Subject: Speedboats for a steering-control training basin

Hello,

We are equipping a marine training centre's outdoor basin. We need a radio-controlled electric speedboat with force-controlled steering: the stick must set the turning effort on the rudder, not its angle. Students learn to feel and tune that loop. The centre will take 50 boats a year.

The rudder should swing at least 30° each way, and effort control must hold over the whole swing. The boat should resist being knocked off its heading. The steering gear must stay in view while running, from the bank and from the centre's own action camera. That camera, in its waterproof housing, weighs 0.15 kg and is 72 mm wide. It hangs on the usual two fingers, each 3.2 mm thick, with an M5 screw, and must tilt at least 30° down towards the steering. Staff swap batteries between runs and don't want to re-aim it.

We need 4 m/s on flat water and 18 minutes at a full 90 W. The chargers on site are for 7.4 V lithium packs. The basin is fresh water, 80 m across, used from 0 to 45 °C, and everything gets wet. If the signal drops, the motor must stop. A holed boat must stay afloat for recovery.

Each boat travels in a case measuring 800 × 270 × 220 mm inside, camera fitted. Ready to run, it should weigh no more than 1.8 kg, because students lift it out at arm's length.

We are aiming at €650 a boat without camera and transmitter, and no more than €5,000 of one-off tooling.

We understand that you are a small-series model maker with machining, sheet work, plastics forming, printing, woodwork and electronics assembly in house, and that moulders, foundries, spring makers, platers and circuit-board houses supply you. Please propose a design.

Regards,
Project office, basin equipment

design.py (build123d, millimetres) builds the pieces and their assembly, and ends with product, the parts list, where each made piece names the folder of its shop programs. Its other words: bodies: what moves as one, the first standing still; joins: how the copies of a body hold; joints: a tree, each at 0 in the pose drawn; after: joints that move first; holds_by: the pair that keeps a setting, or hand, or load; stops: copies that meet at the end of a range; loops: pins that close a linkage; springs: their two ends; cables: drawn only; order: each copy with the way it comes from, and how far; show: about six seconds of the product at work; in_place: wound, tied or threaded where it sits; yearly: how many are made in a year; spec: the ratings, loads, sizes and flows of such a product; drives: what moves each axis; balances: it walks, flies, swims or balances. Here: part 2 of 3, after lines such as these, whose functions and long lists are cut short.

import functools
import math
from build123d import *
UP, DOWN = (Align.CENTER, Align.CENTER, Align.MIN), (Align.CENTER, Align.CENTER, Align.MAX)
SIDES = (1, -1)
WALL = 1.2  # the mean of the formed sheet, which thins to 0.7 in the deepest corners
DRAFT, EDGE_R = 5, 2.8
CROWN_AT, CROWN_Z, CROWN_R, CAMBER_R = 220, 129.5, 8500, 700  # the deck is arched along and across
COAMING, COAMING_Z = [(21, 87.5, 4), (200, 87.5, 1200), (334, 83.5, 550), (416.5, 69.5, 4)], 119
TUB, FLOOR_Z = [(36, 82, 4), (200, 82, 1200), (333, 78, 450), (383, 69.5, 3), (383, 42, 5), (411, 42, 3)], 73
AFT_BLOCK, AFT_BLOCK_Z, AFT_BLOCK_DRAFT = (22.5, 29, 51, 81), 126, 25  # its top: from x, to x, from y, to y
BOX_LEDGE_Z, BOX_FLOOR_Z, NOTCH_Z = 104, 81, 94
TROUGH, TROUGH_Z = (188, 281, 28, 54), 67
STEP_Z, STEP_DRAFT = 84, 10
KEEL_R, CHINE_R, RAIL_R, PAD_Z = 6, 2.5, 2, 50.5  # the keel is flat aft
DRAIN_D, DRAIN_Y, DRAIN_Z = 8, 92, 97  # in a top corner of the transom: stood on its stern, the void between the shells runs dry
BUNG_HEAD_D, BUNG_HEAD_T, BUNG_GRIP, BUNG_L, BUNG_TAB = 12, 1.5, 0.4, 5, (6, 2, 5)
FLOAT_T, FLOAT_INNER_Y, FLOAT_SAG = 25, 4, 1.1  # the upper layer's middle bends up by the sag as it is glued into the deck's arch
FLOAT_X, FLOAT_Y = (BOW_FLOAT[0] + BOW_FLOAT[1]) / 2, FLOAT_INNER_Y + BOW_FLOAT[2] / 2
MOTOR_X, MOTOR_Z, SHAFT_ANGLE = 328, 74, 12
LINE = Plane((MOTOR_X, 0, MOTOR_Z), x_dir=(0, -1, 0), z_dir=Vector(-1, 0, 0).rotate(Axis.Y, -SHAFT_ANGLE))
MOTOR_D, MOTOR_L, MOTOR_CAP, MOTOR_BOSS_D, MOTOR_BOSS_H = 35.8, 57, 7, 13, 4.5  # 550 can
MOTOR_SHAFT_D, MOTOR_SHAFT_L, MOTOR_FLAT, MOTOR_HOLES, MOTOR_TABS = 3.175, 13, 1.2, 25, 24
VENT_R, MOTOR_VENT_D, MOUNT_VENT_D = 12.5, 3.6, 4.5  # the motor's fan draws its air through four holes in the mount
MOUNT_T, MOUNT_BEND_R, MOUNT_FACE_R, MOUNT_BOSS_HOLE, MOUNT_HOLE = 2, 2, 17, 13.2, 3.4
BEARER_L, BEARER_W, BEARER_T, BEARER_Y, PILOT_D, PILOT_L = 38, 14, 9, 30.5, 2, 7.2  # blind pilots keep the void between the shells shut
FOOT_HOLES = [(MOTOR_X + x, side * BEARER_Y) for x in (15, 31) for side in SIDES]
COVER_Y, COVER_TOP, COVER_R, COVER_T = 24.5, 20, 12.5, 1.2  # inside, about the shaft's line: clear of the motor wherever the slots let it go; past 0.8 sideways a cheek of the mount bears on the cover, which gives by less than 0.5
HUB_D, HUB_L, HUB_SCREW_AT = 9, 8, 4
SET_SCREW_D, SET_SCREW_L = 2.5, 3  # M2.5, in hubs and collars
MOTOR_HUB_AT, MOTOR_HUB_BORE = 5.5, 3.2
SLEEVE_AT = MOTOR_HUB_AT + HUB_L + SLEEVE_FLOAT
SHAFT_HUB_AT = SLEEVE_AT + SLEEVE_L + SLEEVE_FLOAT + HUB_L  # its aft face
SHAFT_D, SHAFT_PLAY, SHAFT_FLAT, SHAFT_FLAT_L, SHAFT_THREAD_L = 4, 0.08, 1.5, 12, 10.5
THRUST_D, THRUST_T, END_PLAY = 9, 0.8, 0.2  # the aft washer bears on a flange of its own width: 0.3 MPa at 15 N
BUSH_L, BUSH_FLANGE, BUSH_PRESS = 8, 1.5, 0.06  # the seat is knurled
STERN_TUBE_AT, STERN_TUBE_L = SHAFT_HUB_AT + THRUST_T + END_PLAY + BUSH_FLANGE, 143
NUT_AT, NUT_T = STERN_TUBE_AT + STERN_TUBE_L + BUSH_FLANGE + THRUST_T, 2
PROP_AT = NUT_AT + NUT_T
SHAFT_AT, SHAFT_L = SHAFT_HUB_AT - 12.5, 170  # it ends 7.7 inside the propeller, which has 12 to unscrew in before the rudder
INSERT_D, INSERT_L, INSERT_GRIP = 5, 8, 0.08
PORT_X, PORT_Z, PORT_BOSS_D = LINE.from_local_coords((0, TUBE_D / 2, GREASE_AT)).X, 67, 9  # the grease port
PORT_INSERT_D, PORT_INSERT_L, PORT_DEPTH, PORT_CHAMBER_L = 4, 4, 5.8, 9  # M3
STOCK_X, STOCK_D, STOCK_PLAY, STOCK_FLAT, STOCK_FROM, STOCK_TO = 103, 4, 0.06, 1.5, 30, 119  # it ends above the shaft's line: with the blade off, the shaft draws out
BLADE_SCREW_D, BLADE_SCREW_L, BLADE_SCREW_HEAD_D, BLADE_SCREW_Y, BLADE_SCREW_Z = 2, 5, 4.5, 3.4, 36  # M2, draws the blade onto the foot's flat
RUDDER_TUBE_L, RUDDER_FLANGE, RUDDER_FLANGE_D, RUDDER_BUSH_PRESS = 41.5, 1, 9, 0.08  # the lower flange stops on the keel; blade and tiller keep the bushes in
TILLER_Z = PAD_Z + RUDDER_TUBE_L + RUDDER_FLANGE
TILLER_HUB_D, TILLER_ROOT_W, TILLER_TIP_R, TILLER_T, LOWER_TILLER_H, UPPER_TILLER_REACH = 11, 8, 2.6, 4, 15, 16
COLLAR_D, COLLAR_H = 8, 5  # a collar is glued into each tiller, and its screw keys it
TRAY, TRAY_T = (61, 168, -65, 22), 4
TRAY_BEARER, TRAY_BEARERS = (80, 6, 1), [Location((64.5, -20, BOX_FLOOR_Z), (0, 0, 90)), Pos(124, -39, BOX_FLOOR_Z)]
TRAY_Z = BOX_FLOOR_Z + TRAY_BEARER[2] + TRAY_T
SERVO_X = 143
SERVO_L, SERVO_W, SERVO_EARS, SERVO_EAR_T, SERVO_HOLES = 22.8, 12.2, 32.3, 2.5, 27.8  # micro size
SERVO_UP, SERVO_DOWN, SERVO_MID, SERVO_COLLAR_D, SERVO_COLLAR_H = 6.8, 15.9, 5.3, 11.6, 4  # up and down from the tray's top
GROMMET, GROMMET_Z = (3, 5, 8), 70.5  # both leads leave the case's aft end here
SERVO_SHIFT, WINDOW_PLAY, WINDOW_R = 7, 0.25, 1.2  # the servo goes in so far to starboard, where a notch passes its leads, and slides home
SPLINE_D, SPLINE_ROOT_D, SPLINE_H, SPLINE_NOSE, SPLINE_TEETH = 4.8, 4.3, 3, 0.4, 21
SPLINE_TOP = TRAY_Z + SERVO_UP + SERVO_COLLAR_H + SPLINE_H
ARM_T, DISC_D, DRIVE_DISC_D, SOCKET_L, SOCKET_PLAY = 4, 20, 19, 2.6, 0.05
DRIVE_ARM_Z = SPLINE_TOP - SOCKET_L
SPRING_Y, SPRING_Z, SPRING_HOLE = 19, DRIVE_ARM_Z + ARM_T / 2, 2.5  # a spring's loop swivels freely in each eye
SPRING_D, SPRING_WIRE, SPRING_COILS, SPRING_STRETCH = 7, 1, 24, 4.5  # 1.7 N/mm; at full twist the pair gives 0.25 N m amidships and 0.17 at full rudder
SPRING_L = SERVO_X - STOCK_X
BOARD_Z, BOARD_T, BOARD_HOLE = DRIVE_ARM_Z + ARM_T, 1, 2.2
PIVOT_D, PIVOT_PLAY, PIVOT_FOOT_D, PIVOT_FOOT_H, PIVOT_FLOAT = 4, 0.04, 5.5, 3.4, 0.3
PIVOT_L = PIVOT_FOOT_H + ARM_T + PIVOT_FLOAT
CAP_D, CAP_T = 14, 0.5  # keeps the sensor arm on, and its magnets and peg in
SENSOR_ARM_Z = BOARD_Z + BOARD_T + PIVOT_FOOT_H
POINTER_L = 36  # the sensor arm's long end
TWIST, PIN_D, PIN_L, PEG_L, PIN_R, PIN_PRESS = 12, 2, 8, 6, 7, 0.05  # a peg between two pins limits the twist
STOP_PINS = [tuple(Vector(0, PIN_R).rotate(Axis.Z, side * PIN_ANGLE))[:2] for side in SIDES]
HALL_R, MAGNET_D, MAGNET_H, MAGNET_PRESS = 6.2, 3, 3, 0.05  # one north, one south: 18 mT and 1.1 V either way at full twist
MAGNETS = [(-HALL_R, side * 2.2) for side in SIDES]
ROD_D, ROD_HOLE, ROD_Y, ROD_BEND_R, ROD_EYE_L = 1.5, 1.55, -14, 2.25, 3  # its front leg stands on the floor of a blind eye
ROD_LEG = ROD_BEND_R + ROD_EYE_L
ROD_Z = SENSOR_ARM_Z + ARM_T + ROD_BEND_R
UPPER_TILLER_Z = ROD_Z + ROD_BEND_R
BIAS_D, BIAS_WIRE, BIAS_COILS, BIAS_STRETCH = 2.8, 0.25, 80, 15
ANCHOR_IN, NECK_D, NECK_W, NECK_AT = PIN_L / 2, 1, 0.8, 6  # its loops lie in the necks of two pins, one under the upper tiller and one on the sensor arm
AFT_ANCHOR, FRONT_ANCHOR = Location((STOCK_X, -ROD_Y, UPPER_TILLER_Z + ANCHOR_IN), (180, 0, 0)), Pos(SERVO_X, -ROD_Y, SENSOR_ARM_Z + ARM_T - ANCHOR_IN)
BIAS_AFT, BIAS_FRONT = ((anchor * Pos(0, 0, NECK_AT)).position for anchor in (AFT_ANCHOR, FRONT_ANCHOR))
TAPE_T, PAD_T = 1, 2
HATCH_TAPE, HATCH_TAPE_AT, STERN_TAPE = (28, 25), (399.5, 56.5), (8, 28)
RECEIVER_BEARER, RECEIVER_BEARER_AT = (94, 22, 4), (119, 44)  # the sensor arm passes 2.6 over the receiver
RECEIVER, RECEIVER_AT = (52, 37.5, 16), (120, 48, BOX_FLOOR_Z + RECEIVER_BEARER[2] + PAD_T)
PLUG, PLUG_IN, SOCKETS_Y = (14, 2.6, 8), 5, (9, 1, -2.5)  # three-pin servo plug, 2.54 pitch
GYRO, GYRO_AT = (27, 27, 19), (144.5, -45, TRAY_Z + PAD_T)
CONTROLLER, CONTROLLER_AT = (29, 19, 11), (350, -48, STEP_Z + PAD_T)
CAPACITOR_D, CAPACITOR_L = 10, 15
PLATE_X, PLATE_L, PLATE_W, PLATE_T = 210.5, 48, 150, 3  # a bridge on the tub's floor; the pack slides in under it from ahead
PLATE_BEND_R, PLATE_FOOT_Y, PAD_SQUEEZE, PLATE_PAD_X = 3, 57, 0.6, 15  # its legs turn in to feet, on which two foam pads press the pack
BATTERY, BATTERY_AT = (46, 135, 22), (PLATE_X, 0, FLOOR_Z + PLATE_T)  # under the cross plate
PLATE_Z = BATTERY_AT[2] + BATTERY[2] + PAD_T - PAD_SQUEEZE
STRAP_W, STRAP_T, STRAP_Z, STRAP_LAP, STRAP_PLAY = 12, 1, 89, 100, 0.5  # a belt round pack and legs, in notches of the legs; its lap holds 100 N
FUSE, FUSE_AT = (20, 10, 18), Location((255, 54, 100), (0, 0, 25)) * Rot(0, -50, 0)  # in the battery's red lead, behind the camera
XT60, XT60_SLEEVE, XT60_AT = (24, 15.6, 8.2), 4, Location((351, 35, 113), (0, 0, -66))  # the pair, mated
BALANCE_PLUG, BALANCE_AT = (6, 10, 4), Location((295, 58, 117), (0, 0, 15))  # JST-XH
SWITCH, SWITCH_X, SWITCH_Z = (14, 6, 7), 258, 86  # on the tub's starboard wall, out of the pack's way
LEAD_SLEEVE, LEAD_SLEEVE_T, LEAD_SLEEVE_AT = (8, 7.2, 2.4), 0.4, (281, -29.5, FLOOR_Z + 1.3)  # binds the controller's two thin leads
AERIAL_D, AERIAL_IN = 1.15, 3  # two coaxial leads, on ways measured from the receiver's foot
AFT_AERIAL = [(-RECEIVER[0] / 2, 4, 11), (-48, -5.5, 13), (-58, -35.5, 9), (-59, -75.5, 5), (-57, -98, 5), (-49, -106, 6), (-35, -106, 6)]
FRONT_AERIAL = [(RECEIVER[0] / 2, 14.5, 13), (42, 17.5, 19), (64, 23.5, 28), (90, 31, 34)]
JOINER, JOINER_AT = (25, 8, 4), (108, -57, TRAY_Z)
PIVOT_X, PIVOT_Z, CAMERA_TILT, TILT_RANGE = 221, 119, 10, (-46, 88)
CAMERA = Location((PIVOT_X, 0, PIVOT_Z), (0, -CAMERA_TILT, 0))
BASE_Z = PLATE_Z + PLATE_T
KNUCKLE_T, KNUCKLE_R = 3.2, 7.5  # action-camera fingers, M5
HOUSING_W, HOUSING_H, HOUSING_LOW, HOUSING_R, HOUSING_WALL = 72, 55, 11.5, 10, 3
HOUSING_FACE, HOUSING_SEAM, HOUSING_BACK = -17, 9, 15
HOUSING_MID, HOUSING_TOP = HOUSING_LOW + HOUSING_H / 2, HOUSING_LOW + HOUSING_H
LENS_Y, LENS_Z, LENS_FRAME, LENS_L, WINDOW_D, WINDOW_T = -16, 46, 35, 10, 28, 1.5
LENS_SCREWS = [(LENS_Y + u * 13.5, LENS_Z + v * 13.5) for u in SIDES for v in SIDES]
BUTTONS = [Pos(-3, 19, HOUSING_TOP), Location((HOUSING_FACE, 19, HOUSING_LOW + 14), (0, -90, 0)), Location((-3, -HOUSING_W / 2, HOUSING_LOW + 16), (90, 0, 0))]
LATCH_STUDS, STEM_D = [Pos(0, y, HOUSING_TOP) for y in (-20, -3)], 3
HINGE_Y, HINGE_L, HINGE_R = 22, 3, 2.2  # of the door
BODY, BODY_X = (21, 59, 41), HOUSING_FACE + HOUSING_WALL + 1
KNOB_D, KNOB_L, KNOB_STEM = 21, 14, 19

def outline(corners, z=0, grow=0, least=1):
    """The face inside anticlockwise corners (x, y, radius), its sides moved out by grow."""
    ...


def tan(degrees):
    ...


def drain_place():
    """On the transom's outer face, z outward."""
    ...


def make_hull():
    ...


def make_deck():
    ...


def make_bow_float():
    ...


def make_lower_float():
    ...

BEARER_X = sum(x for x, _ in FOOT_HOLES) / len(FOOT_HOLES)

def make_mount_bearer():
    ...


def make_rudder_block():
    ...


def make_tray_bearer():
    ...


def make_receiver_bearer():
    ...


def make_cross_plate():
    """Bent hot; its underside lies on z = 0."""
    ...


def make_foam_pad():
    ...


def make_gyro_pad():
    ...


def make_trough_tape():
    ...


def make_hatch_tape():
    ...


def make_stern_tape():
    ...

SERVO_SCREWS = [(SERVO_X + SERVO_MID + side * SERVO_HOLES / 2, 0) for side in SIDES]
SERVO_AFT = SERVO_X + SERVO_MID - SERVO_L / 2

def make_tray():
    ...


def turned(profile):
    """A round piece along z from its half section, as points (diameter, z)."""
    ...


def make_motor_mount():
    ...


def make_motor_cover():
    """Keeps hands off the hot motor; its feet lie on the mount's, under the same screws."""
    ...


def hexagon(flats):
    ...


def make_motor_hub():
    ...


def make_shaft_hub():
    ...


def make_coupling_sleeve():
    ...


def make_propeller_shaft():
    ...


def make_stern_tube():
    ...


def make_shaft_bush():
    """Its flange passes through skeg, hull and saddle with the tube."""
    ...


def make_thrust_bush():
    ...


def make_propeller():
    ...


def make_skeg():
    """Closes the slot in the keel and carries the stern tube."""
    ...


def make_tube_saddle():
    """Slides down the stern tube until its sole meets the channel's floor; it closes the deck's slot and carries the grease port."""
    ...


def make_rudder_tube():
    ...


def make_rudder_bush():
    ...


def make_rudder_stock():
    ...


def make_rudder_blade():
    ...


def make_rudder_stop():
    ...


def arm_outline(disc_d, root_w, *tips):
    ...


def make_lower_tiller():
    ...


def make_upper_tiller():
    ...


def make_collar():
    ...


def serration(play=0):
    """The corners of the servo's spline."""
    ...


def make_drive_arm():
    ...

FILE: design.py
def make_sensor_arm():
    with BuildPart() as arm:
        extrude(arm_outline(DISC_D, 13, (POINTER_L, 2.8), (ROD_Y - 1, 3.2)), ARM_T)
        Hole(PIVOT_D / 2)
        with Locations((0, ROD_Y, ARM_T)):
            Hole(ROD_HOLE / 2, ROD_EYE_L)
        with Locations((0, PIN_R), (0, -ROD_Y)):
            Hole((PIN_D - PIN_PRESS) / 2)  # for the peg and the spring anchor
        with Locations(*[(x, y, ARM_T) for x, y in MAGNETS]):
            Hole((MAGNET_D - MAGNET_PRESS) / 2, MAGNET_H)
    return arm.part


PIVOT_OUTSIDE = [(PIVOT_FOOT_D, 0), (PIVOT_FOOT_D, PIVOT_FOOT_H), (PIVOT_D - PIVOT_PLAY, PIVOT_FOOT_H), (PIVOT_D - PIVOT_PLAY, PIVOT_L - 0.3), (PIVOT_D - PIVOT_PLAY - 0.4, PIVOT_L)]


def make_sensor_pivot():
    return turned([*PIVOT_OUTSIDE, (BOARD_HOLE, PIVOT_L), (BOARD_HOLE, 0)])


def make_sensor_cap():
    with BuildPart() as cap:
        Cylinder(CAP_D / 2, CAP_T, align=UP)
        Hole(BOARD_HOLE / 2)
    return cap.part


def make_hall_board():
    with BuildPart() as board:
        Cylinder(DISC_D / 2, BOARD_T, align=UP)
        with Locations((0, 0), *STOP_PINS):
            Hole(BOARD_HOLE / 2)
    return board.part


def make_steering_spring():
    return ring(SPRING_D - 2 * SPRING_WIRE, SPRING_D, SPRING_L)


def make_backlash_spring():
    return ring(BIAS_D - 2 * BIAS_WIRE, BIAS_D, (BIAS_FRONT - BIAS_AFT).length)


def make_pushrod():
    """One leg points down into the sensor arm, the other up into the upper tiller, so neither can leave."""
    with BuildPart() as rod:
        with BuildLine():
            FilletPolyline((0, 0, -ROD_LEG), (0, 0, 0), (-SPRING_L, 0, 0), (-SPRING_L, 0, ROD_LEG), radius=ROD_BEND_R)
        with BuildSketch(Plane.XY.offset(-ROD_LEG)):
            Circle(ROD_D / 2)
        sweep()
    return rod.part


# ---- Bought units
def make_motor():
    with BuildPart() as motor:
        Cylinder(MOTOR_D / 2, MOTOR_L - MOTOR_CAP, align=DOWN)
        fillet(motor.faces().sort_by(Axis.Z)[-1].edges(), 0.9)
        with Locations((0, 0, MOTOR_CAP - MOTOR_L)):
            Cylinder(MOTOR_D / 2 - 0.5, MOTOR_CAP, align=DOWN)
        Cylinder(MOTOR_BOSS_D / 2, MOTOR_BOSS_H, align=UP)
        Cylinder(MOTOR_SHAFT_D / 2 + 0.02, 2 * MOTOR_BOSS_H + 2, mode=Mode.SUBTRACT)
        with Locations((0, 0, -MOTOR_L)):
            Cylinder(MOTOR_BOSS_D / 2, 3, align=DOWN)  # rear bearing
            with GridLocations(MOTOR_TABS, 0, 2, 1):
                Box(0.5, 4, 6, align=DOWN)  # terminals
        with GridLocations(MOTOR_HOLES, 0, 2, 1):
            Cylinder(1.5, 6, align=DOWN, mode=Mode.SUBTRACT)  # M3
        with PolarLocations(VENT_R, 4, 45):
            Cylinder(MOTOR_VENT_D / 2, 2, align=DOWN, mode=Mode.SUBTRACT)  # air inlets
        with Locations((0, 0, 16 - MOTOR_L)):
            with PolarLocations(MOTOR_D / 2, 2, 15):
                Box(5, 9, 7, mode=Mode.SUBTRACT)  # air outlets
    return motor.part


def make_motor_shaft():
    with BuildPart() as shaft:
        with Locations((0, 0, MOTOR_SHAFT_L)):
            Cylinder(MOTOR_SHAFT_D / 2, MOTOR_SHAFT_L + MOTOR_BOSS_H + 0.9, align=DOWN)
        chamfer(shaft.edges().group_by(Axis.Z)[-1], 0.2)
        with Locations((0, MOTOR_FLAT, MOTOR_SHAFT_L)):
            Box(4, 2, 7, align=(Align.CENTER, Align.MIN, Align.MAX), mode=Mode.SUBTRACT)
    return shaft.part


def make_suppressor():
    """Its legs are soldered to the inner faces of the motor's terminals."""
    reach = MOTOR_TABS / 2 - 0.55
    with BuildPart() as capacitor:
        with Locations((0, 11, 0)):
            Cylinder(3.5, 2.6)
        fillet(capacitor.edges().filter_by(GeomType.CIRCLE), 1)
        for side in SIDES:
            with BuildLine():
                FilletPolyline((side * 2, 11, 0), (side * reach, 11, 0), (side * reach, -1.5, 0), radius=3)
            with BuildSketch(Plane.YZ.offset(side * 2)):
                with Locations((11, 0)):
                    Circle(0.3)
            sweep()
    return capacitor.part


def make_servo_case():
    with BuildPart() as case:
        with Locations((SERVO_MID, 0, -SERVO_DOWN)):
            Box(SERVO_L, SERVO_W, SERVO_UP + SERVO_DOWN, align=UP)
        fillet(case.edges().filter_by(Axis.Z), 1)
        for z in (SERVO_UP - 3, 5 - SERVO_DOWN):  # seams of lid and floor
            with BuildSketch(Plane.XY.offset(z)):
                with Locations((SERVO_MID, 0)):
                    Rectangle(SERVO_L + 1, SERVO_W + 1)
                    RectangleRounded(SERVO_L - 0.5, SERVO_W - 0.5, 0.8, mode=Mode.SUBTRACT)
            extrude(amount=0.25, mode=Mode.SUBTRACT)
        with BuildSketch():
            with Locations((SERVO_MID, 0)):
                RectangleRounded(SERVO_EARS, SERVO_W, 1)
                with GridLocations(SERVO_HOLES, 0, 2, 1):
                    Circle(1.1, mode=Mode.SUBTRACT)
        extrude(amount=SERVO_EAR_T)
        with BuildSketch(Plane.XY.offset(SERVO_UP)):
            Circle(SERVO_COLLAR_D / 2)
            with Locations((6.6, 0)):
                Circle(2.8)
        extrude(amount=SERVO_COLLAR_H)
        with Locations((SERVO_AFT - SERVO_X + 0.5, 0, GROMMET_Z - TRAY_Z)):
            Box(GROMMET[0] + 0.5, *GROMMET[1:], align=(Align.MAX, Align.CENTER, Align.MIN))
        with Locations((0, 0, SERVO_UP + SERVO_COLLAR_H)):
            Hole(SPLINE_D / 2 + 0.04, 3)
    return case.part


def make_servo_output():
    with BuildPart() as output:
        with BuildSketch(Plane.XY.offset(-SPLINE_H)):
            Polygon(*serration(), align=None)
        extrude(amount=SPLINE_H - SPLINE_NOSE)
        Cylinder(SPLINE_ROOT_D / 2 - 0.1, SPLINE_NOSE, align=DOWN)
        with Locations((0, 0, -SPLINE_H)):
            Cylinder(SPLINE_D / 2 + 0.01, 3, align=DOWN)
        Hole(1, 5)  # M2
    return output.part


def cased(size, corner, edge):
    with BuildPart() as case:
        with BuildSketch():
            RectangleRounded(size[0], size[1], corner)
        extrude(amount=size[2])
        fillet(case.faces().sort_by(Axis.Z)[-1].edges(), edge)
    return case.part


def make_receiver():
    length, width, height = RECEIVER
    with BuildPart() as receiver:
        add(cased(RECEIVER, 1.5, 0.8))
        with BuildSketch(Plane.XY.offset(height / 2)):
            Rectangle(length + 1, width + 1)
            RectangleRounded(length - 0.8, width - 0.8, 1.1, mode=Mode.SUBTRACT)
        extrude(amount=0.5, mode=Mode.SUBTRACT)  # seam
        with Locations((-3.5, 0, height)):
            Box(length - 12, width - 5, 0.4, align=DOWN, mode=Mode.SUBTRACT)  # label field
        with Locations((-15, -11, height), (-4, -11, height)):
            Hole(1.5, 2)  # lamp and link button
        with Locations((8, -10.5, height)):
            Box(6, 3, 3, align=DOWN, mode=Mode.SUBTRACT)  # mode switch
        with Locations(*[(length / 2, y, height / 2) for y in SOCKETS_Y]):
            Box(2 * PLUG_IN, PLUG[1] - 0.06, PLUG[2], mode=Mode.SUBTRACT)  # the plugs push in tight
        with Locations(Location(AFT_AERIAL[0], (0, -90, 0)), Location(FRONT_AERIAL[0], (0, 90, 0))):
            Hole(AERIAL_D / 2 - 0.03, AERIAL_IN)  # grips an aerial
    return receiver.part


def aerial(way):
    out = Vector(math.copysign(1, way[0][0]), 0, 0)
    root, mouth = Vector(way[0]) - out * AERIAL_IN, Vector(way[0]) + out
    with BuildPart() as wire:
        with BuildLine():
            Line(root, mouth)
            Spline(mouth, *way[1:], tangents=(out, Vector(way[-1]) - way[-2]))
        with BuildSketch(Plane(root, z_dir=out)):
            Circle(AERIAL_D / 2)
        sweep()
    return wire.part


def make_aft_aerial():
    return aerial(AFT_AERIAL)


def make_front_aerial():
    return aerial(FRONT_AERIAL)


def make_servo_plug():
    with BuildPart() as plug:
        Box(*PLUG, align=(Align.MIN, Align.CENTER, Align.CENTER))
        chamfer(plug.edges().filter_by(Axis.X).group_by(Axis.Z)[-1], 0.6)  # keyed
    return plug.part


def make_gyro():
    length, width, height = GYRO
    with BuildPart() as gyro:
        add(cased(GYRO, 3.5, 1))
        with BuildSketch(Plane.XY.offset(height / 3)):
            Rectangle(length + 1, width + 1)
            RectangleRounded(length - 0.8, width - 0.8, 3.1, mode=Mode.SUBTRACT)
        extrude(amount=0.5, mode=Mode.SUBTRACT)  # seam
    return gyro.part


def make_gyro_fascia():
    with BuildPart() as fascia:
        with BuildSketch():
            RectangleRounded(GYRO[0] - 2, GYRO[1] - 2, 2.5)
            with Locations((-5, 6.5)):
                Rectangle(6, 5, mode=Mode.SUBTRACT)  # mode switches
            with Locations((-4, -5), (5, -5), (6, 6.5)):
                Circle(1.5, mode=Mode.SUBTRACT)  # trimmers and lamp
        extrude(amount=0.6)
    return fascia.part


def make_speed_controller():
    with BuildPart() as controller:
        Box(*CONTROLLER, align=UP)
        fillet(controller.edges(), 1.5)
    return controller.part


def make_controller_capacitor():
    with BuildPart() as can:
        Cylinder(CAPACITOR_D / 2, CAPACITOR_L)
        fillet(can.edges().filter_by(GeomType.CIRCLE), 0.8)
        with BuildSketch(Plane.XZ):
            with Locations((CAPACITOR_D / 2 + 0.3, 2.5 - CAPACITOR_L / 2)):
                Circle(0.8)
        revolve(axis=Axis.Z, mode=Mode.SUBTRACT)
    return can.part


def make_battery():
    with BuildPart() as pack:
        Box(*BATTERY, align=UP)
        fillet(pack.edges(), 1)
    return pack.part


def make_battery_strap():
    """Closed, with its lap ahead of the pack."""
    with BuildPart() as strap:
        with BuildSketch():
            RectangleRounded(BATTERY[0] + 2 * STRAP_T, PLATE_W + 2 * STRAP_T, STRAP_T)
            Rectangle(BATTERY[0], PLATE_W, mode=Mode.SUBTRACT)
            with Locations((BATTERY[0] / 2 + STRAP_T, 0)):
                Rectangle(2 * STRAP_T, STRAP_LAP)
        extrude(amount=STRAP_W / 2, both=True)
    return strap.part


def make_drain_bung():
    """Its stem is squeezed in the transom's hole; a tab pulls it out."""
    stem = DRAIN_D + BUNG_GRIP
    with BuildPart() as bung:
        add(turned([(0, BUNG_HEAD_T), (BUNG_HEAD_D, BUNG_HEAD_T), (BUNG_HEAD_D, 0), (stem, 0), (stem, 1.5 - BUNG_L), (stem - 2, -BUNG_L), (0, -BUNG_L)]))
        with Locations((0, 0, BUNG_HEAD_T)):
            Box(*BUNG_TAB, align=UP)
    return bung.part


def make_lead_sleeve():
    length, width, height = LEAD_SLEEVE
    with BuildPart() as sleeve:
        with BuildSketch(Plane.YZ):
            SlotOverall(width, height)
            SlotOverall(width - 2 * LEAD_SLEEVE_T, height - 2 * LEAD_SLEEVE_T, mode=Mode.SUBTRACT)
        extrude(amount=length / 2, both=True)
    return sleeve.part


def make_battery_plug():
    """A mated XT60 pair, with the sleeves of its leads."""
    length, width, height = XT60
    with BuildPart() as plug:
        Box(*XT60)
        chamfer(plug.edges().filter_by(Axis.X).group_by(Axis.Y)[-1], 2.4)  # keyed
        with Locations((0, -1, height / 2), (0, -1, -height / 2)):
            with GridLocations(length / 2 + 2, 0, 2, 1):
                Box(6, width - 6, 1, mode=Mode.SUBTRACT)  # finger grips
            Box(0.5, width + 4, 1, mode=Mode.SUBTRACT)  # where the halves part
        with BuildSketch(Plane.YZ):
            with GridLocations(7.2, 0, 2, 1):
                Circle(2.6)
        extrude(amount=length / 2 + XT60_SLEEVE, both=True)
    return plug.part


def make_fuse_holder():
    """Its cap pulls off upward."""
    length, width, height = FUSE
    with BuildPart() as holder:
        with Locations((0, 0, -4)):
            add(cased(FUSE, 2, 1.5))
        with BuildSketch(Plane.XY.offset(height / 3)):
            Rectangle(length + 1, width + 1)
            RectangleRounded(length - 0.8, width - 0.8, 1.6, mode=Mode.SUBTRACT)
        extrude(amount=0.5, mode=Mode.SUBTRACT)  # seam
    return holder.part


def make_balance_plug():
    with BuildPart() as plug:
        Box(*BALANCE_PLUG)
        with Locations((0, 0, BALANCE_PLUG[2] / 2)):
            with GridLocations(0, 6, 1, 2):
                Box(BALANCE_PLUG[0], 0.8, 0.8, align=UP)  # key ribs
    return plug.part


def make_lead_joiner():
    with BuildPart() as joiner:
        add(cased(JOINER, 0.8, 0.5))
        with Locations((0, 0, JOINER[2])):
            Box(0.5, JOINER[1], 1, mode=Mode.SUBTRACT)  # between plug and socket
    return joiner.part


def make_radio_switch():
    with BuildPart() as switch:
        add(cased(SWITCH, 1, 0.5))
        with Locations((2, 0, SWITCH[2])):
            Box(3, 3, 3, align=UP)
    return switch.part


def housing_slab(x0, x1, inset=0):
    with BuildPart() as slab:
        with BuildSketch(Plane.YZ.offset(x0)):
            with Locations((0, HOUSING_MID)):
                RectangleRounded(HOUSING_W - 2 * inset, HOUSING_H - 2 * inset, HOUSING_R - inset)
        extrude(amount=x1 - x0)
    return slab.part


def knuckle(y, thickness, reach):
    """A finger of the camera's hinge, from its eye to z = reach."""
    with BuildPart() as finger:
        with BuildSketch(Plane.XZ.offset(-y)):
            Circle(KNUCKLE_R)
            with Locations((0, reach / 2)):
                Rectangle(2 * KNUCKLE_R, abs(reach))
            Circle(2.6, mode=Mode.SUBTRACT)
        extrude(amount=thickness / 2, both=True)
    return finger.part


def door_hinge(y, r):
    """Two short barrels under the door's seam."""
    with BuildPart() as barrels:
        with Locations(*[Location((HOUSING_SEAM, side * y, HOUSING_LOW - 0.5), (90, 0, 0)) for side in SIDES]):
            Cylinder(r, HINGE_L)
    return barrels.part


def clipped_stem():
    """Passes the housing's wall, with a clip inside."""
    with BuildPart() as stem:
        Cylinder(STEM_D / 2, HOUSING_WALL + 0.1, align=DOWN)
        with Locations((0, 0, -HOUSING_WALL - 0.05)):
            Cylinder(STEM_D / 2 + 1, 0.4, align=DOWN)
    return stem.part


def make_camera_housing():
    with BuildPart() as housing:
        add(housing_slab(HOUSING_FACE, HOUSING_SEAM))
        fillet(housing.faces().sort_by(Axis.X)[0].edges(), 3)
        add(housing_slab(HOUSING_FACE + HOUSING_WALL, HOUSING_SEAM, HOUSING_WALL), mode=Mode.SUBTRACT)
        with BuildSketch(Plane.YZ.offset(HOUSING_FACE)):
            with Locations((LENS_Y, LENS_Z)):
                Circle(12)
        extrude(amount=HOUSING_WALL, mode=Mode.SUBTRACT)
        with BuildSketch(Plane.YZ.offset(HOUSING_FACE + HOUSING_WALL)):
            with Locations((0, HOUSING_MID)):
                with GridLocations(20, 0, 2, 1):
                    Rectangle(2, HOUSING_H - 2)
                Rectangle(HOUSING_W - 2, 2)
                Rectangle(*BODY[1:], mode=Mode.SUBTRACT)
        extrude(amount=BODY[0] - 1)  # ribs hold the camera
        with BuildSketch(Plane.YZ.offset(HOUSING_FACE)):
            with Locations(*LENS_SCREWS):
                Circle(1)  # M2
        extrude(amount=HOUSING_WALL, mode=Mode.SUBTRACT)
        with Locations(*BUTTONS, *LATCH_STUDS):
            Hole(STEM_D / 2 + 0.05, HOUSING_WALL)
        add(door_hinge(HINGE_Y - HINGE_L / 2, HINGE_R))
        add([door_hinge(HINGE_Y - HINGE_L / 2, 0.85), door_hinge(HINGE_Y + HINGE_L / 2, HINGE_R)], mode=Mode.SUBTRACT)
        add([knuckle(side * KNUCKLE_T, KNUCKLE_T, HOUSING_LOW + 1) for side in SIDES])
    return housing.part


def make_housing_door():
    with BuildPart() as door:
        add(housing_slab(HOUSING_SEAM, HOUSING_BACK))
        fillet(door.faces().sort_by(Axis.X)[-1].edges(), 2)
        add(housing_slab(HOUSING_SEAM, HOUSING_BACK - 2.5, HOUSING_WALL), mode=Mode.SUBTRACT)
        with Locations((BODY_X + BODY[0], 0, HOUSING_MID)):
            Box(HOUSING_BACK - 1 - BODY_X - BODY[0], 30, 4, align=(Align.MIN, Align.CENTER, Align.CENTER))  # bears on the camera
        add(door_hinge(HINGE_Y - HINGE_L / 2, HINGE_R), mode=Mode.SUBTRACT)
        add([door_hinge(HINGE_Y - HINGE_L / 2, 0.8), door_hinge(HINGE_Y + HINGE_L / 2, HINGE_R)])
    return door.part


def make_housing_latch():
    with BuildPart() as latch:
        plan = [(HOUSING_FACE, -32, 2), (HOUSING_BACK + 2.5, -32, 2), (HOUSING_BACK + 2.5, 33, 2), (5, 33, 2), (5, 5, 2), (HOUSING_FACE, 5, 2)]
        extrude(outline(plan, HOUSING_TOP), 4.5)
        fillet(latch.faces().sort_by(Axis.Z)[-1].edges(), 1.2)
        with Locations((HOUSING_BACK, 0, HOUSING_TOP)):
            Box(2.5, 56, 6, align=(Align.MIN, Align.CENTER, Align.MAX))  # hooks over the door
        with BuildSketch(Plane.XY.offset(HOUSING_TOP + 4.5)):
            with Locations((-3, -13)):
                RectangleRounded(22, 27, 2)
            with Locations((-5, -13)):
                RectangleRounded(19, 23, 1, mode=Mode.SUBTRACT)
            with Locations((-7, -11)):
                RectangleRounded(7, 10, 1)
        extrude(amount=-2.5, mode=Mode.SUBTRACT)  # round its thumb lever
        with Locations(*LATCH_STUDS):
            add(clipped_stem())
    return latch.part


def make_lens_frame():
    with BuildPart() as frame:
        with BuildSketch(Plane.YZ.offset(HOUSING_FACE)):
            with Locations((LENS_Y, LENS_Z)):
                RectangleRounded(LENS_FRAME, LENS_FRAME, 5)
        extrude(amount=-LENS_L)
        chamfer(frame.faces().sort_by(Axis.X)[0].edges(), 1)
        with Locations(Location((HOUSING_FACE - LENS_L, LENS_Y, LENS_Z), (0, -90, 0))):
            Hole(12)
            with Locations((0, 0, -1)):
                Cylinder(WINDOW_D / 2, WINDOW_T, align=DOWN, mode=Mode.SUBTRACT)
        with Locations(*[Location((HOUSING_FACE - LENS_L, y, z), (0, -90, 0)) for y, z in LENS_SCREWS]):
            CounterBoreHole(1.1, 1.9, 1)
    return frame.part


def make_lens_window():
    with BuildPart() as window:
        Cylinder(WINDOW_D / 2, WINDOW_T, align=DOWN)
    return window.part


def make_housing_button():
    with BuildPart() as button:
        Cylinder(5.5, 1.5, align=UP)
        Cylinder(4, 4.5, align=UP)
        fillet(button.faces().sort_by(Axis.Z)[-1].edges(), 1)
        add(clipped_stem())
    return button.part


def make_camera():
    with BuildPart() as camera:
        with Locations((BODY_X, 0, HOUSING_MID)):
            Box(*BODY, align=(Align.MIN, Align.CENTER, Align.CENTER))
        fillet(camera.edges().filter_by(Axis.X), 3)
        with BuildSketch(Plane.YZ.offset(BODY_X)):
            with Locations((LENS_Y, LENS_Z)):
                Circle(10.5)
        extrude(amount=-9)
    return camera.part


def make_camera_base():
    """Adhesive shoe; the buckle slides in under its two lips."""
    with BuildPart() as base:
        with BuildSketch():
            with Locations((-10, 0)):
                RectangleRounded(44, 36, 6)
        extrude(amount=2.5)
        with Locations(*[(-4, side * 14.5, 2.5) for side in SIDES]):
            Box(24, 5, 4.5, align=UP)
        with Locations((-4, 0, 2.5)):
            Box(24, 29, 3, align=UP, mode=Mode.SUBTRACT)
    return base.part


def make_camera_buckle():
    floor = BASE_Z + 2.5 - PIVOT_Z
    with BuildPart() as buckle:
        with BuildSketch(Plane.XY.offset(floor)):
            with Locations((-3, 0)):
                RectangleRounded(34, 29, 2)
            with Locations((-26, 0)):
                Rectangle(14, 8)
            with Locations(*[(-26, side * 12.5) for side in SIDES]):
                Rectangle(14, 4)
        extrude(amount=3)
        with Locations(*[(-29, side * 14, floor) for side in SIDES]):
            Box(10, 7, 9, align=UP)  # the catches' thumb pads
        fillet(buckle.edges().filter_by(Axis.Y).group_by(Axis.Z)[-1], 3)
        add([knuckle(y, KNUCKLE_T, floor + 1) for y in (-2 * KNUCKLE_T, 0, 2 * KNUCKLE_T)])
        with BuildSketch(Plane.XZ.offset(-2.5 * KNUCKLE_T)):
            Circle(6.5)
            RegularPolygon(4, 6, major_radius=False, mode=Mode.SUBTRACT)
        extrude(amount=-4)  # holds the nut
    return buckle.part


def make_thumb_screw():
    with BuildPart() as screw:
        with BuildSketch(Plane.XY.offset(KNOB_STEM)) as knob:
            Circle(KNOB_D / 2)
            with PolarLocations(KNOB_D / 2 + 3, 3, 30):
                Circle(6.5, mode=Mode.SUBTRACT)
            fillet(knob.vertices().filter_by(lambda v: abs(v.X - KNOB_D / 2) > 1e-3), 1.5)
        extrude(amount=KNOB_L)
        Cylinder(4.5, KNOB_STEM, align=UP)
        Cylinder(2.5, 22, align=DOWN)  # M5
    return screw.part


# ---- Standard parts
def pan_screw(d, length, head_d, head_h, point=0):
    with BuildPart() as screw:
        Cylinder(head_d / 2, head_h, align=UP)
        fillet(screw.faces().sort_by(Axis.Z)[-1].edges(), head_h / 2)
        with Locations((0, 0, head_h)):
            with PolarLocations(0, 2, angular_range=180):
                Box(head_d / 2, d / 5, head_h / 2, align=DOWN, mode=Mode.SUBTRACT)
        Cylinder(d / 2, length, align=DOWN)
        chamfer(screw.faces().sort_by(Axis.Z)[0].edges(), point or d / 8)
    return screw.part


def socket_screw(d, length, key, head_d=0, head_h=0):
    with BuildPart() as screw:
        Cylinder(d / 2, length, align=DOWN)
        chamfer(screw.faces().sort_by(Axis.Z)[0].edges(), d / 8)
        if head_d:
            Cylinder(head_d / 2, head_h, align=UP)
        with BuildSketch(Plane.XY.offset(head_h)):
            RegularPolygon(key / 2, 6, major_radius=False)
        extrude(amount=-1.3, mode=Mode.SUBTRACT)
    return screw.part


def countersunk_screw(d, length, key, head_d):
    with BuildPart() as screw:
        add(turned([(0, 0), (head_d, 0), (d, (d - head_d) / 2), (d, 0.2 - length), (d - 0.4, -length), (0, -length)]))
        extrude(hexagon(key), -0.75, mode=Mode.SUBTRACT)
    return screw.part


def grooved_pin(length):
    """As driven: the ridges beside its three grooves have sunk into the hole's wall."""
    with BuildPart() as pin:
        Cylinder(PIN_D / 2, length, align=UP)
        with PolarLocations(PIN_D / 2, 3, start_angle=90):
            Box(0.2, 0.2, length, rotation=(0, 0, 45), align=UP, mode=Mode.SUBTRACT)
    return pin.part


def make_spring_anchor():
    """Grooved over half its length, with a neck for a spring's loop."""
    with BuildPart() as anchor:
        add(grooved_pin(ANCHOR_IN))
        with Locations((0, 0, ANCHOR_IN)):
            Cylinder(PIN_D / 2, PIN_L - ANCHOR_IN, align=UP)
        chamfer(anchor.edges().group_by(Axis.Z)[-1], 0.25)
        with BuildSketch(Plane.XY.offset(NECK_AT)):
            Circle(PIN_D)
            Circle(NECK_D / 2, mode=Mode.SUBTRACT)
        extrude(amount=NECK_W / 2, both=True, mode=Mode.SUBTRACT)
    return anchor.part


def hex_nut(d, flats, height):
    with BuildPart() as nut:
        with BuildSketch():
            RegularPolygon(flats / 2, 6, major_radius=False)
            Circle(d / 2, mode=Mode.SUBTRACT)
        extrude(amount=height)
    return nut.part


def ring(bore, outside, height, align=UP):
    with BuildPart() as piece:
        Cylinder(outside / 2, height, align=align)
        if bore:
            Hole(bore / 2)
    return piece.part


# ---- Places
def station(s, facing=1):
    """On the shaft's axis, z aft (1) or forward (-1), y up."""
    return Location(LINE.offset(s)) * Rot(0, 0 if facing > 0 else 180, 0)


def on_stock(z):
    return Pos(STOCK_X, 0, z)


def on_servo(z, x=0, y=0):
    return Pos(SERVO_X + x, y, z)


def float_place(side, layer):
    """Against the arch of the foredeck."""
    along, across = (FLOAT_X - CROWN_AT) / CROWN_R, FLOAT_Y / CAMBER_R
    z = CROWN_Z - WALL - (CROWN_R * along ** 2 + CAMBER_R * across ** 2) / 2 - FLOAT_SAG
    arch = Location((FLOAT_X, side * FLOAT_Y, z), (-side * math.degrees(across), math.degrees(along), 0))
    return arch * Location((0, side * (FLOAT_INNER_Y - FLOAT_Y), -(layer + 0.5) * FLOAT_T), (90 - side * 90, 0, 0)) * Pos(0, 0, -FLOAT_T / 2)


def switch_place():
    """Its side lies on the tub's wall."""
    (x0, y0, _), (x1, y1, _) = TUB[1:3]
    slope = (y0 - y1) / (x1 - x0)
    y = y0 - slope * (SWITCH_X - x0) - (COAMING_Z - SWITCH_Z) * tan(DRAFT)
    return Location((SWITCH_X, -y, SWITCH_Z), (0, 0, math.degrees(math.atan(slope)))) * Rot(DRAFT, 0, 0) * Pos(0, SWITCH[1] / 2)


def stern_tape_place(side):
    drop = 5.5
    return Location((AFT_BLOCK[0] - drop * tan(AFT_BLOCK_DRAFT), side * (AFT_BLOCK[2] + AFT_BLOCK[3]) / 2, AFT_BLOCK_Z - drop), (0, AFT_BLOCK_DRAFT - 90, 0))


FACING_AFT, FACING_UP = Rot(0, -90, 0), Rot(-90, 0, 0)
WASHER_T = 0.3  # M2
LOWER_COLLAR_Z = TILLER_Z + LOWER_TILLER_H - COLLAR_H
SOCKETS = [(RECEIVER_AT[0] + RECEIVER[0] / 2 - PLUG_IN, RECEIVER_AT[1] + y, RECEIVER_AT[2] + RECEIVER[2] / 2) for y in SOCKETS_Y]
CAPACITOR_AT = (CONTROLLER_AT[0] - (CONTROLLER[0] + CAPACITOR_D) / 2, CONTROLLER_AT[1], CONTROLLER_AT[2] + CONTROLLER[2] / 2)

if __name__ == "__main__":
    mount_bearer, lower_float, rudder_bush, collar, spring = make_mount_bearer(), make_lower_float(), make_rudder_bush(), make_collar(), make_steering_spring()
    foam_pad, trough_tape, hatch_tape, stern_tape = make_foam_pad(), make_trough_tape(), make_hatch_tape(), make_stern_tape()
    bow_float, tray_bearer, servo_plug, button = make_bow_float(), make_tray_bearer(), make_servo_plug(), make_housing_button()
    m3_screw, foot_screw, servo_screw = pan_screw(3, 5, 5.6, 2.4), pan_screw(2.9, 9.5, 5.5, 2.4, 1.1), pan_screw(2, 8, 4, 1.6)
    lens_screw, set_screw, thrust_washer = pan_screw(2, LENS_L - 1 + HOUSING_WALL, 3.5, 1.2), socket_screw(SET_SCREW_D, SET_SCREW_L, 1.3), ring(4.3, THRUST_D, THRUST_T)
    pin, anchor, magnet, servo_washer = grooved_pin(PIN_L), make_spring_anchor(), ring(0, MAGNET_D, MAGNET_H), ring(2.2, 5, WASHER_T)
    assembly = Compound(children=[
        Pos(0, 0, 0) * make_hull(),  # Hull-1
        Pos(0, 0, 0) * make_deck(),  # Deck-1
        *[float_place(side, 0) * bow_float for side in SIDES],  # Bow float
        *[float_place(side, 1) * lower_float for side in SIDES],  # Lower float
        drain_place() * make_drain_bung(),  # Drain bung-1
        *[Pos(BEARER_X, side * BEARER_Y, FLOOR_Z - WALL - BEARER_T) * mount_bearer for side in SIDES],  # Mount bearer
        on_stock(PAD_Z + WALL) * make_rudder_block(),  # Rudder block-1
        *[Pos(HATCH_TAPE_AT[0], side * HATCH_TAPE_AT[1], COAMING_Z) * hatch_tape for side in SIDES],  # Hatch tape
        *[stern_tape_place(side) * stern_tape for side in SIDES],  # Stern tape
        *[Pos((TROUGH[0] + TROUGH[1]) / 2, side * (TROUGH[2] + TROUGH[3]) / 2, TROUGH_Z) * trough_tape for side in SIDES],  # Trough tape

        Pos(MOTOR_X, 0, MOTOR_Z) * make_motor_mount(),  # Motor mount-1
        Pos(0, 0, 0) * make_motor_cover(),  # Motor cover-1
        *[Pos(x, y, FLOOR_Z + MOUNT_T + COVER_T) * foot_screw for x, y in FOOT_HOLES],  # Foot screw
        station(0) * make_motor(),  # Motor-1
        station(0) * make_motor_shaft(),  # Motor shaft-1
        station(-MOTOR_L - 2) * make_suppressor(),  # Suppression capacitor-1
        *[station(MOUNT_T) * Pos(side * MOTOR_HOLES / 2, 0) * m3_screw for side in SIDES],  # Motor screw, thread lock
        station(MOTOR_HUB_AT) * make_motor_hub(),  # Motor hub-1
        station(SLEEVE_AT) * make_coupling_sleeve(),  # Coupling sleeve-1
        station(SHAFT_HUB_AT, -1) * make_shaft_hub(),  # Shaft hub-1
        station(MOTOR_HUB_AT + HUB_SCREW_AT) * Pos(0, MOTOR_FLAT + SET_SCREW_L) * FACING_UP * set_screw,  # Set screw, thread lock-1

        station(SHAFT_HUB_AT - HUB_SCREW_AT) * Pos(0, SHAFT_FLAT + SET_SCREW_L) * FACING_UP * set_screw,  # Set screw, thread lock-2
        station(SHAFT_AT) * make_propeller_shaft(),  # Propeller shaft-1
        *[station(s) * thrust_washer for s in (SHAFT_HUB_AT + END_PLAY / 2, NUT_AT - THRUST_T)],  # Thrust washer
        station(STERN_TUBE_AT) * make_stern_tube(),  # Stern tube-1
        station(STERN_TUBE_AT - BUSH_FLANGE) * make_shaft_bush(),  # Shaft bush-1
        station(STERN_TUBE_AT + STERN_TUBE_L + BUSH_FLANGE, -1) * make_thrust_bush(),  # Thrust bush-1
        Pos(0, 0, 0) * make_skeg(),  # Skeg-1
        Pos(0, 0, 0) * make_tube_saddle(),  # Tube saddle-1
        Pos(PORT_X, 0, PORT_Z) * ring(3, PORT_INSERT_D, PORT_INSERT_L, DOWN),  # Grease insert-1
        Pos(PORT_X, 0, PORT_Z) * m3_screw,  # Grease screw-1
        station(NUT_AT) * hex_nut(4, 7, NUT_T),  # Propeller nut, thread lock-1
        station(PROP_AT, -1) * ring(4, INSERT_D, INSERT_L, DOWN),  # Propeller insert-1
        station(PROP_AT) * make_propeller(),  # Propeller-1

        on_stock(PAD_Z) * make_rudder_tube(),  # Rudder tube-1
        on_stock(PAD_Z - RUDDER_FLANGE) * rudder_bush,  # Rudder bush-1
        on_stock(TILLER_Z) * Rot(180, 0, 0) * rudder_bush,  # Rudder bush-2
        on_stock(TRAY_Z) * make_rudder_stop(),  # Rudder stop-1
        on_stock(STOCK_FROM) * make_rudder_stock(),  # Rudder stock-1
        on_stock(0) * make_rudder_blade(),  # Rudder blade-1
        on_stock(BLADE_SCREW_Z) * Pos(0, BLADE_SCREW_Y) * FACING_UP * countersunk_screw(BLADE_SCREW_D, BLADE_SCREW_L, 1.3, BLADE_SCREW_HEAD_D),  # Blade screw, thread lock-1
        on_stock(TILLER_Z) * make_lower_tiller(),  # Lower tiller-1
        on_stock(UPPER_TILLER_Z) * make_upper_tiller(),  # Upper tiller-1
        *[on_stock(z) * collar for z in (LOWER_COLLAR_Z, UPPER_TILLER_Z)],  # Collar
        on_stock(LOWER_COLLAR_Z + COLLAR_H / 2) * Pos(-STOCK_FLAT - 5, 0) * FACING_AFT * socket_screw(SET_SCREW_D, 5, 2, 4.5, 2.5),  # Tiller screw, thread lock-1
        on_stock(UPPER_TILLER_Z + COLLAR_H / 2) * Pos(-STOCK_FLAT - 4, 0) * FACING_AFT * socket_screw(SET_SCREW_D, 4, 1.3),  # Tiller set screw, thread lock-1

        *[place * tray_bearer for place in TRAY_BEARERS],  # Tray bearer
        Pos(0, 0, TRAY_Z - TRAY_T) * make_tray(),  # Tray-1
        on_servo(TRAY_Z) * make_servo_case(),  # Servo case-1
        on_servo(SPLINE_TOP) * make_servo_output(),  # Servo output-1
        *[Pos(x, y, TRAY_Z + SERVO_EAR_T) * servo_washer for x, y in SERVO_SCREWS],  # Servo washer
        *[Pos(x, y, TRAY_Z + SERVO_EAR_T + WASHER_T) * servo_screw for x, y in SERVO_SCREWS],  # Servo screw, thread lock
        on_servo(DRIVE_ARM_Z) * make_drive_arm(),  # Drive arm-1
        *[on_servo(DRIVE_ARM_Z, x, y) * pin for x, y in STOP_PINS],  # Stop pin
        on_servo(SENSOR_ARM_Z + ARM_T - PEG_L, 0, PIN_R) * grooved_pin(PEG_L),  # Stop peg-1
        on_servo(BOARD_Z) * make_hall_board(),  # Hall board-1
        on_servo(BOARD_Z + BOARD_T) * make_sensor_pivot(),  # Sensor pivot-1
        on_servo(SENSOR_ARM_Z) * make_sensor_arm(),  # Sensor arm-1
        *[on_servo(SENSOR_ARM_Z + ARM_T - MAGNET_H, x, y) * magnet for x, y in MAGNETS],  # Magnet
        on_servo(BOARD_Z + BOARD_T + PIVOT_L) * make_sensor_cap(),  # Sensor cap-1
        on_servo(BOARD_Z + BOARD_T + PIVOT_L + CAP_T) * pan_screw(2, 14, 4, 1.6),  # Centre screw, thread lock-1
        *[Location((STOCK_X, side * SPRING_Y, SPRING_Z), (0, 90, 0)) * spring for side in SIDES],  # Steering spring
        on_servo(ROD_Z, 0, ROD_Y) * make_pushrod(),  # Pushrod-1
        *[place * anchor for place in (AFT_ANCHOR, FRONT_ANCHOR)],  # Spring anchor
        Location(Plane(BIAS_AFT, x_dir=(0, 1, 0), z_dir=BIAS_FRONT - BIAS_AFT)) * make_backlash_spring(),  # Backlash spring-1

        Pos(*RECEIVER_BEARER_AT, BOX_FLOOR_Z) * make_receiver_bearer(),  # Receiver bearer-1
        *[Pos(RECEIVER_AT[0] + side * 13, RECEIVER_BEARER_AT[1] + 2, RECEIVER_AT[2] - PAD_T) * foam_pad for side in SIDES],  # Foam pad
        Pos(RECEIVER_AT) * make_receiver(),  # Receiver-1
        Pos(RECEIVER_AT) * make_aft_aerial(),  # Aft aerial-1
        Pos(RECEIVER_AT) * make_front_aerial(),  # Front aerial-1
        *[Pos(at) * servo_plug for at in SOCKETS],  # Servo plug
        Pos(*GYRO_AT[:2], TRAY_Z) * make_gyro_pad(),  # Gyro pad-1
        Pos(GYRO_AT) * make_gyro(),  # Gyro-1
        Pos(GYRO_AT) * Pos(0, 0, GYRO[2]) * make_gyro_fascia(),  # Gyro fascia-1
        Pos(JOINER_AT) * make_lead_joiner(),  # Lead joiner-1
        Pos(CONTROLLER_AT[0], CONTROLLER_AT[1] - 1.5, STEP_Z) * foam_pad,  # Foam pad-3
        Pos(CONTROLLER_AT) * make_speed_controller(),  # Speed controller-1
        Location(CAPACITOR_AT, (90, 0, 0)) * make_controller_capacitor(),  # Controller capacitor-1
        switch_place() * make_radio_switch(),  # Radio switch-1
        Pos(LEAD_SLEEVE_AT) * make_lead_sleeve(),  # Lead sleeve-1
        Pos(BATTERY_AT) * make_battery(),  # Battery-1
        Pos(PLATE_X, 0, STRAP_Z) * make_battery_strap(),  # Battery strap-1
        FUSE_AT * make_fuse_holder(),  # Fuse holder-1
        XT60_AT * make_battery_plug(),  # Battery plug-1
        BALANCE_AT * make_balance_plug(),  # Balance plug-1
        Pos(PLATE_X, 0, PLATE_Z) * make_cross_plate(),  # Cross plate-1
        Location((PLATE_X - PLATE_PAD_X, 0, PLATE_Z - PAD_T), (0, 0, 90)) * foam_pad,  # Foam pad-4
        Location((PLATE_X + PLATE_PAD_X, 0, PLATE_Z - PAD_T), (0, 0, 90)) * foam_pad,  # Foam pad-5

        Pos(PIVOT_X, 0, BASE_Z) * make_camera_base(),  # Camera base-1
        Pos(PIVOT_X, 0, PIVOT_Z) * make_camera_buckle(),  # Camera buckle-1
        Location((PIVOT_X, -2.5 * KNUCKLE_T, PIVOT_Z), (90, 0, 0)) * make_thumb_screw(),  # Thumb screw-1
        Location((PIVOT_X, 2.5 * KNUCKLE_T, PIVOT_Z), (-90, 0, 0)) * hex_nut(5, 8, 4.7),  # Camera nut-1
        CAMERA * make_camera_housing(),  # Camera housing-1
        CAMERA * make_housing_door(),  # Housing door-1
        CAMERA * make_housing_latch(),  # Housing latch-1
        CAMERA * make_lens_frame(),  # Lens frame-1
        CAMERA * Pos(HOUSING_FACE - LENS_L + 1, LENS_Y, LENS_Z) * FACING_AFT * make_lens_window(),  # Lens window-1
        *[CAMERA * Pos(HOUSING_FACE - LENS_L + 1, y, z) * FACING_AFT * lens_screw for y, z in LENS_SCREWS],  # Lens screw
        *[CAMERA * place * button for place in BUTTONS],  # Housing button
        CAMERA * make_camera(),  # Camera-1
    ])


def made(folder, material, finish):
    return {"folder": folder, "material": material, "finish": finish}


def unit(name, material, finish, grams, **more):
    return {"bought": name, "material": material, "finish": finish, "grams": grams, **more}


def thread(male, d, pitch, start, end):
    return {"male": male, "d": d, "pitch": pitch, "from": list(start), "to": list(end)}


def copies(piece, count):
    return [f"{piece}-{n + 1}" for n in range(count)]


def put(names, way=(0, 0, 1), travel=90):
    return {"put": [names] if isinstance(names, str) else names, "from": list(way), "travel": travel}


def put_by(names, *moves):
    return {"put": [names] if isinstance(names, str) else names, "path": [list(move) for move in moves]}


MOTOR = "brushed DC motor 550, 7.2 V, 16000 rpm, 0.25 N m stall"
SERVO = "digital hobby servo micro 20 g, coreless, metal gears, ball bearings, 5.5 V, 0.45 N m, with 3.3 V across its potentiometer"
ACTION_CAMERA = "action camera in waterproof housing, own cell"
CAMERA_MOUNT = "action camera quick-release buckle with adhesive base"
RADIO = "2.4 GHz radio receiver, 4.8 to 6 V, with fail-safe and two aerials"
YAW_GYRO = "rate gyro for models, 4.8 to 6 V"
SPEED_CONTROLLER = "brushed speed controller 60 A, 7.4 V, with 5.5 V 3 A regulator, fail-safe and low-voltage cut-off"
TAPE_GREEN = "#c4f2b8 plastic"
AFT, AHEAD, ABOVE_LINE, BELOW = tuple(LINE.z_dir), tuple(-LINE.z_dir), tuple(LINE.y_dir), (0, 0, -1)
SET_SCREWS, PROPELLER_NUT, CENTRE_SCREW = copies("Set screw, thread lock", 2), "Propeller nut, thread lock-1", "Centre screw, thread lock-1"
TILLER_SCREW, TILLER_SET_SCREW, BLADE_SCREW = "Tiller screw, thread lock-1", "Tiller set screw, thread lock-1", "Blade screw, thread lock-1"
PLATE_PADS = ["Foam pad-4", "Foam pad-5"]
CAMERA_COPIES = ["Camera housing-1", "Housing door-1", "Housing latch-1", "Lens frame-1", "Lens window-1", *copies("Lens screw", 4), *copies("Housing button", 3), "Camera-1"]


def lead(d, colours, corners, start="hull"):
    """Wires side by side, on a smooth way that cuts the corners."""
    corners = [Vector(c) for c in corners]
    ways = [(b - a).normalized() for a, b in zip(corners, corners[1:])]
    points = [corners[0], *((a + b) / 2 for a, b in zip(corners[1:-2], corners[2:-1])), corners[-1]]
    across = [ways[0].cross(Vector(0, 0, 1)).normalized()]
    for a, b in zip(ways, ways[1:]):
        across.append(across[-1] - (a + b) * (across[-1].dot(b) / (1 + a.dot(b))))
    return [{"d": d, "finish": f"{colour} plastic",
             "through": [["hull" if n else start, list(p + side * d * (k - (len(colours) - 1) / 2)), list(way)] for n, (p, way, side) in enumerate(zip(points, ways, across))]}
            for k, colour in enumerate(colours)]


def at_battery_plug(along, across):
    return (XT60_AT * Pos(along, across)).position


def at_fuse(ahead):
    return (FUSE_AT * Pos(ahead, 0)).position


def at_receiver(socket, ahead=0):
    return Vector(SOCKETS[socket]) + Vector(PLUG[0] + ahead, 0, 0)


def at_lead_sleeve(ahead, across):
    return Vector(LEAD_SLEEVE_AT) + Vector(ahead, across, 0)


def at_switch(below=0):
    return (switch_place() * Pos(0, 0, -below)).position


def at_terminal(side, above=0):
    return LINE.from_local_coords((side * MOTOR_TABS / 2, 2 + above, -MOTOR_L - 4.5 - above / 3))


# Rails and leads:
# 7.4 V, 11 A under way and 55 A stalled: battery - fuse (20 A) - XT60 pair (the isolator) - speed controller (60 A) - motor, on 2.5 and 1.5 mm2 silicone wire.
# The fuse guards against a short and a fouled propeller, the controller's cut-off against deep discharge; the pack slides out, and is charged ashore through its balance plug.
# The motor loses 22 W under way, and its fan holds it about 40 K over the air.
# 5.5 V, 3 A from the controller's regulator, through its slide switch: receiver - gyro - servo (1.5 A stalled), on three-wire leads.
# Throttle: receiver - controller, which cuts the motor when the signal is lost. Rudder: receiver - gyro - servo; a fourth wire sets the gyro's gain.
# 3.3 V, 10 mA from the regulator on the servo's driver board: the Hall board, on a three-wire lead.
# Force: the servo is opened, its potentiometer's three wires are unsoldered, that lead takes their pads (J1.1 red 3.3 V, J1.2 brown ground, J1.3 orange signal), and the case is sealed again.
# The transmitter's trim sets the zero. The gyro's travel limit holds the demand to 10 of the 12 degrees of twist (0.14 N m at full rudder), so the loop stays closed.
# The camera has its own cell.
RED, BLACK, WHITE, YELLOW, ORANGE, BROWN = "#d8242c", "#1a1c22", "#f0f0f0", "#e8c838", "#ee8428", "#6a3420"
BATTERY_FRONT, BATTERY_LEADS_Z, CONTROLLER_TOP = BATTERY_AT[0] + BATTERY[0] / 2, BATTERY_AT[2] + 3.5, CONTROLLER_AT[2] + CONTROLLER[2]
GROMMET_X, WINDOW_Y = SERVO_AFT - GROMMET[0], -(SERVO_W + SERVO_SHIFT) / 2
cables = [
    *lead(3.4, [RED], [(BATTERY_FRONT, 46, BATTERY_LEADS_Z), at_fuse(-FUSE[0] / 2 - 16), at_fuse(-FUSE[0] / 2)]),
    *lead(3.4, [RED], [at_fuse(FUSE[0] / 2), at_fuse(FUSE[0] / 2 + 19), (303, 72, 131), at_battery_plug(-38, -3.6), at_battery_plug(-16, -3.6)]),
    *lead(3.4, [BLACK], [(BATTERY_FRONT, 60, BATTERY_LEADS_Z), (247, 64, 81), (270, 70, 123), (306, 75.5, 132), at_battery_plug(-38, 3.6), at_battery_plug(-16, 3.6)]),
    *lead(3.4, [RED], [at_battery_plug(16, -3.6), at_battery_plug(38, -3.6), (340, -17, 120), (327, -36, 114), (339, -47, CONTROLLER_TOP)]),
    *lead(3.4, [BLACK], [at_battery_plug(16, 3.6), at_battery_plug(33, 3.6) - Vector(0, 0, 3), (341, -9, 112), (327, -30, 108), (339, -42, CONTROLLER_TOP)]),
    *lead(2.6, [RED], [(354, -42, CONTROLLER_TOP), (358, -30, 111), (381, -17, 114), at_terminal(1, 17), at_terminal(1)]),
    *lead(2.6, [BLACK], [(361, -42, CONTROLLER_TOP), (367, -28, 106), (384, -3, 113), at_terminal(-1, 17), at_terminal(-1)]),
    *lead(1.1, [YELLOW, BLACK, BLACK], [(BATTERY_FRONT, 36, BATTERY_LEADS_Z), (258, 37, 81), (BALANCE_AT * Pos(-18, 0, -1)).position, (BALANCE_AT * Pos(-BALANCE_PLUG[0] / 2, 0)).position]),
    *lead(1.2, [WHITE, RED, BLACK], [(339, -38.5, 92), (330, -30, 90), at_lead_sleeve(17, 1.2), at_lead_sleeve(-17, 1.2), (240, -35, 73.5), (193, -38, 73.8), (183.2, -38, 73.8), (183.2, -38, 84),
                                      (183, -38, 97), (168, -38, 97), (168, -10, 99), (168, 30, 101), at_receiver(0, 13), at_receiver(0)]),
    *lead(1.2, [RED, BLACK], [(343, -38.5, 89), (332, -33, 86), at_lead_sleeve(18, -1.8), at_lead_sleeve(-18, -1.8), (SWITCH_X, -45, 74.3), at_switch(11.7), at_switch()]),
    *lead(1.2, [WHITE, RED, BLACK], [(GYRO_AT[0] + GYRO[0] / 2, -46, 93), (167.5, -46, 93), (167.5, -10, 95), (166, 25, 98), at_receiver(1, 10), at_receiver(1)]),
    *lead(1.2, [YELLOW], [(GYRO_AT[0] + GYRO[0] / 2, -50, 91), (169, -50, 91), (169, -10, 92), (165, 25, 95), at_receiver(2, 7), at_receiver(2)]),
    *lead(1.2, [WHITE, RED, BLACK], [(GYRO_AT[0] - GYRO[0] / 2, -42, 92), (110, -41, 91), (84, -44, 88), (84, JOINER_AT[1], 88), (JOINER_AT[0] - JOINER[0] / 2, JOINER_AT[1], 88)]),
    *lead(1.2, [ORANGE, RED, BROWN], [(JOINER_AT[0] + JOINER[0] / 2, JOINER_AT[1], 88), (124, JOINER_AT[1], 88), (128, -64, 88), (166, -64, 88), (166, -40, 88), (164, -27, 89), (156, -22, 91), (156, WINDOW_Y, 91),
                                       (156, WINDOW_Y, 72), (GROMMET_X - 14, WINDOW_Y - 4, 72), (GROMMET_X - 14, 0, 72), (GROMMET_X, 0, 72)]),
    *lead(0.8, [ORANGE, BROWN, RED], [(SERVO_X + DISC_D / 2 - 1.5, 0, BOARD_Z + 2.5), (164, 0, 105), (165, -27, 111), (156, -29, 100), (150, -27, 90), (150, WINDOW_Y, 90),
                                     (150, WINDOW_Y, 77), (GROMMET_X - 10, WINDOW_Y - 2, 77), (GROMMET_X - 10, 0, 77), (GROMMET_X, 0, 77)], "drive arm"),
]

product = {
    "name": "Radio-controlled speedboat with force-controlled steering",
    "yearly": 50,
    "pieces": {
        "Hull": made("hull", "ABS", "#1c1a14 plastic"),
        "Deck": made("deck", "ABS", "#f6c21c plastic"),
        "Bow float": made("bow_float", "foam", "white plastic"),
        "Lower float": made("lower_float", "foam", "white plastic"),
        "Mount bearer": made("mount_bearer", "plywood", "plywood"),
        "Rudder block": made("rudder_block", "plywood", "plywood"),
        "Hatch tape": made("hatch_tape", "fabric", TAPE_GREEN),
        "Stern tape": made("stern_tape", "fabric", TAPE_GREEN),
        "Trough tape": made("trough_tape", "fabric", TAPE_GREEN),
        "Foam pad": made("foam_pad", "foam", "black rubber"),
        "Gyro pad": made("gyro_pad", "foam", "black rubber"),
        "Motor mount": made("motor_mount", "aluminium 5052-H32", "aluminium"),
        "Motor cover": made("motor_cover", "PA12", "black plastic"),
        "Motor hub": made("motor_hub", "brass C360", "brass"),
        "Shaft hub": made("shaft_hub", "brass C360", "brass"),
        "Coupling sleeve": made("coupling_sleeve", "PA6", "#e0702e plastic"),
        "Propeller shaft": {**made("propeller_shaft", "stainless steel 303", "stainless steel"), "threads": [thread(True, 4, 0.7, (0, 0, SHAFT_L - SHAFT_THREAD_L), (0, 0, SHAFT_L))]},
        "Stern tube": made("stern_tube", "stainless steel 304", "stainless steel"),
        "Shaft bush": made("shaft_bush", "phosphor bronze", "bronze"),
        "Thrust bush": made("thrust_bush", "phosphor bronze", "bronze"),
        "Skeg": made("skeg", "PA12", "black plastic"),
        "Tube saddle": made("tube_saddle", "PA12", "#a07c24 plastic"),
        "Propeller": made("propeller", "PA12", "black plastic"),
        "Rudder tube": made("rudder_tube", "brass C360", "brass"),
        "Rudder bush": made("rudder_bush", "acetal (POM)", "white plastic"),
        "Rudder stop": made("rudder_stop", "PA12", "#b4a8a4 plastic"),
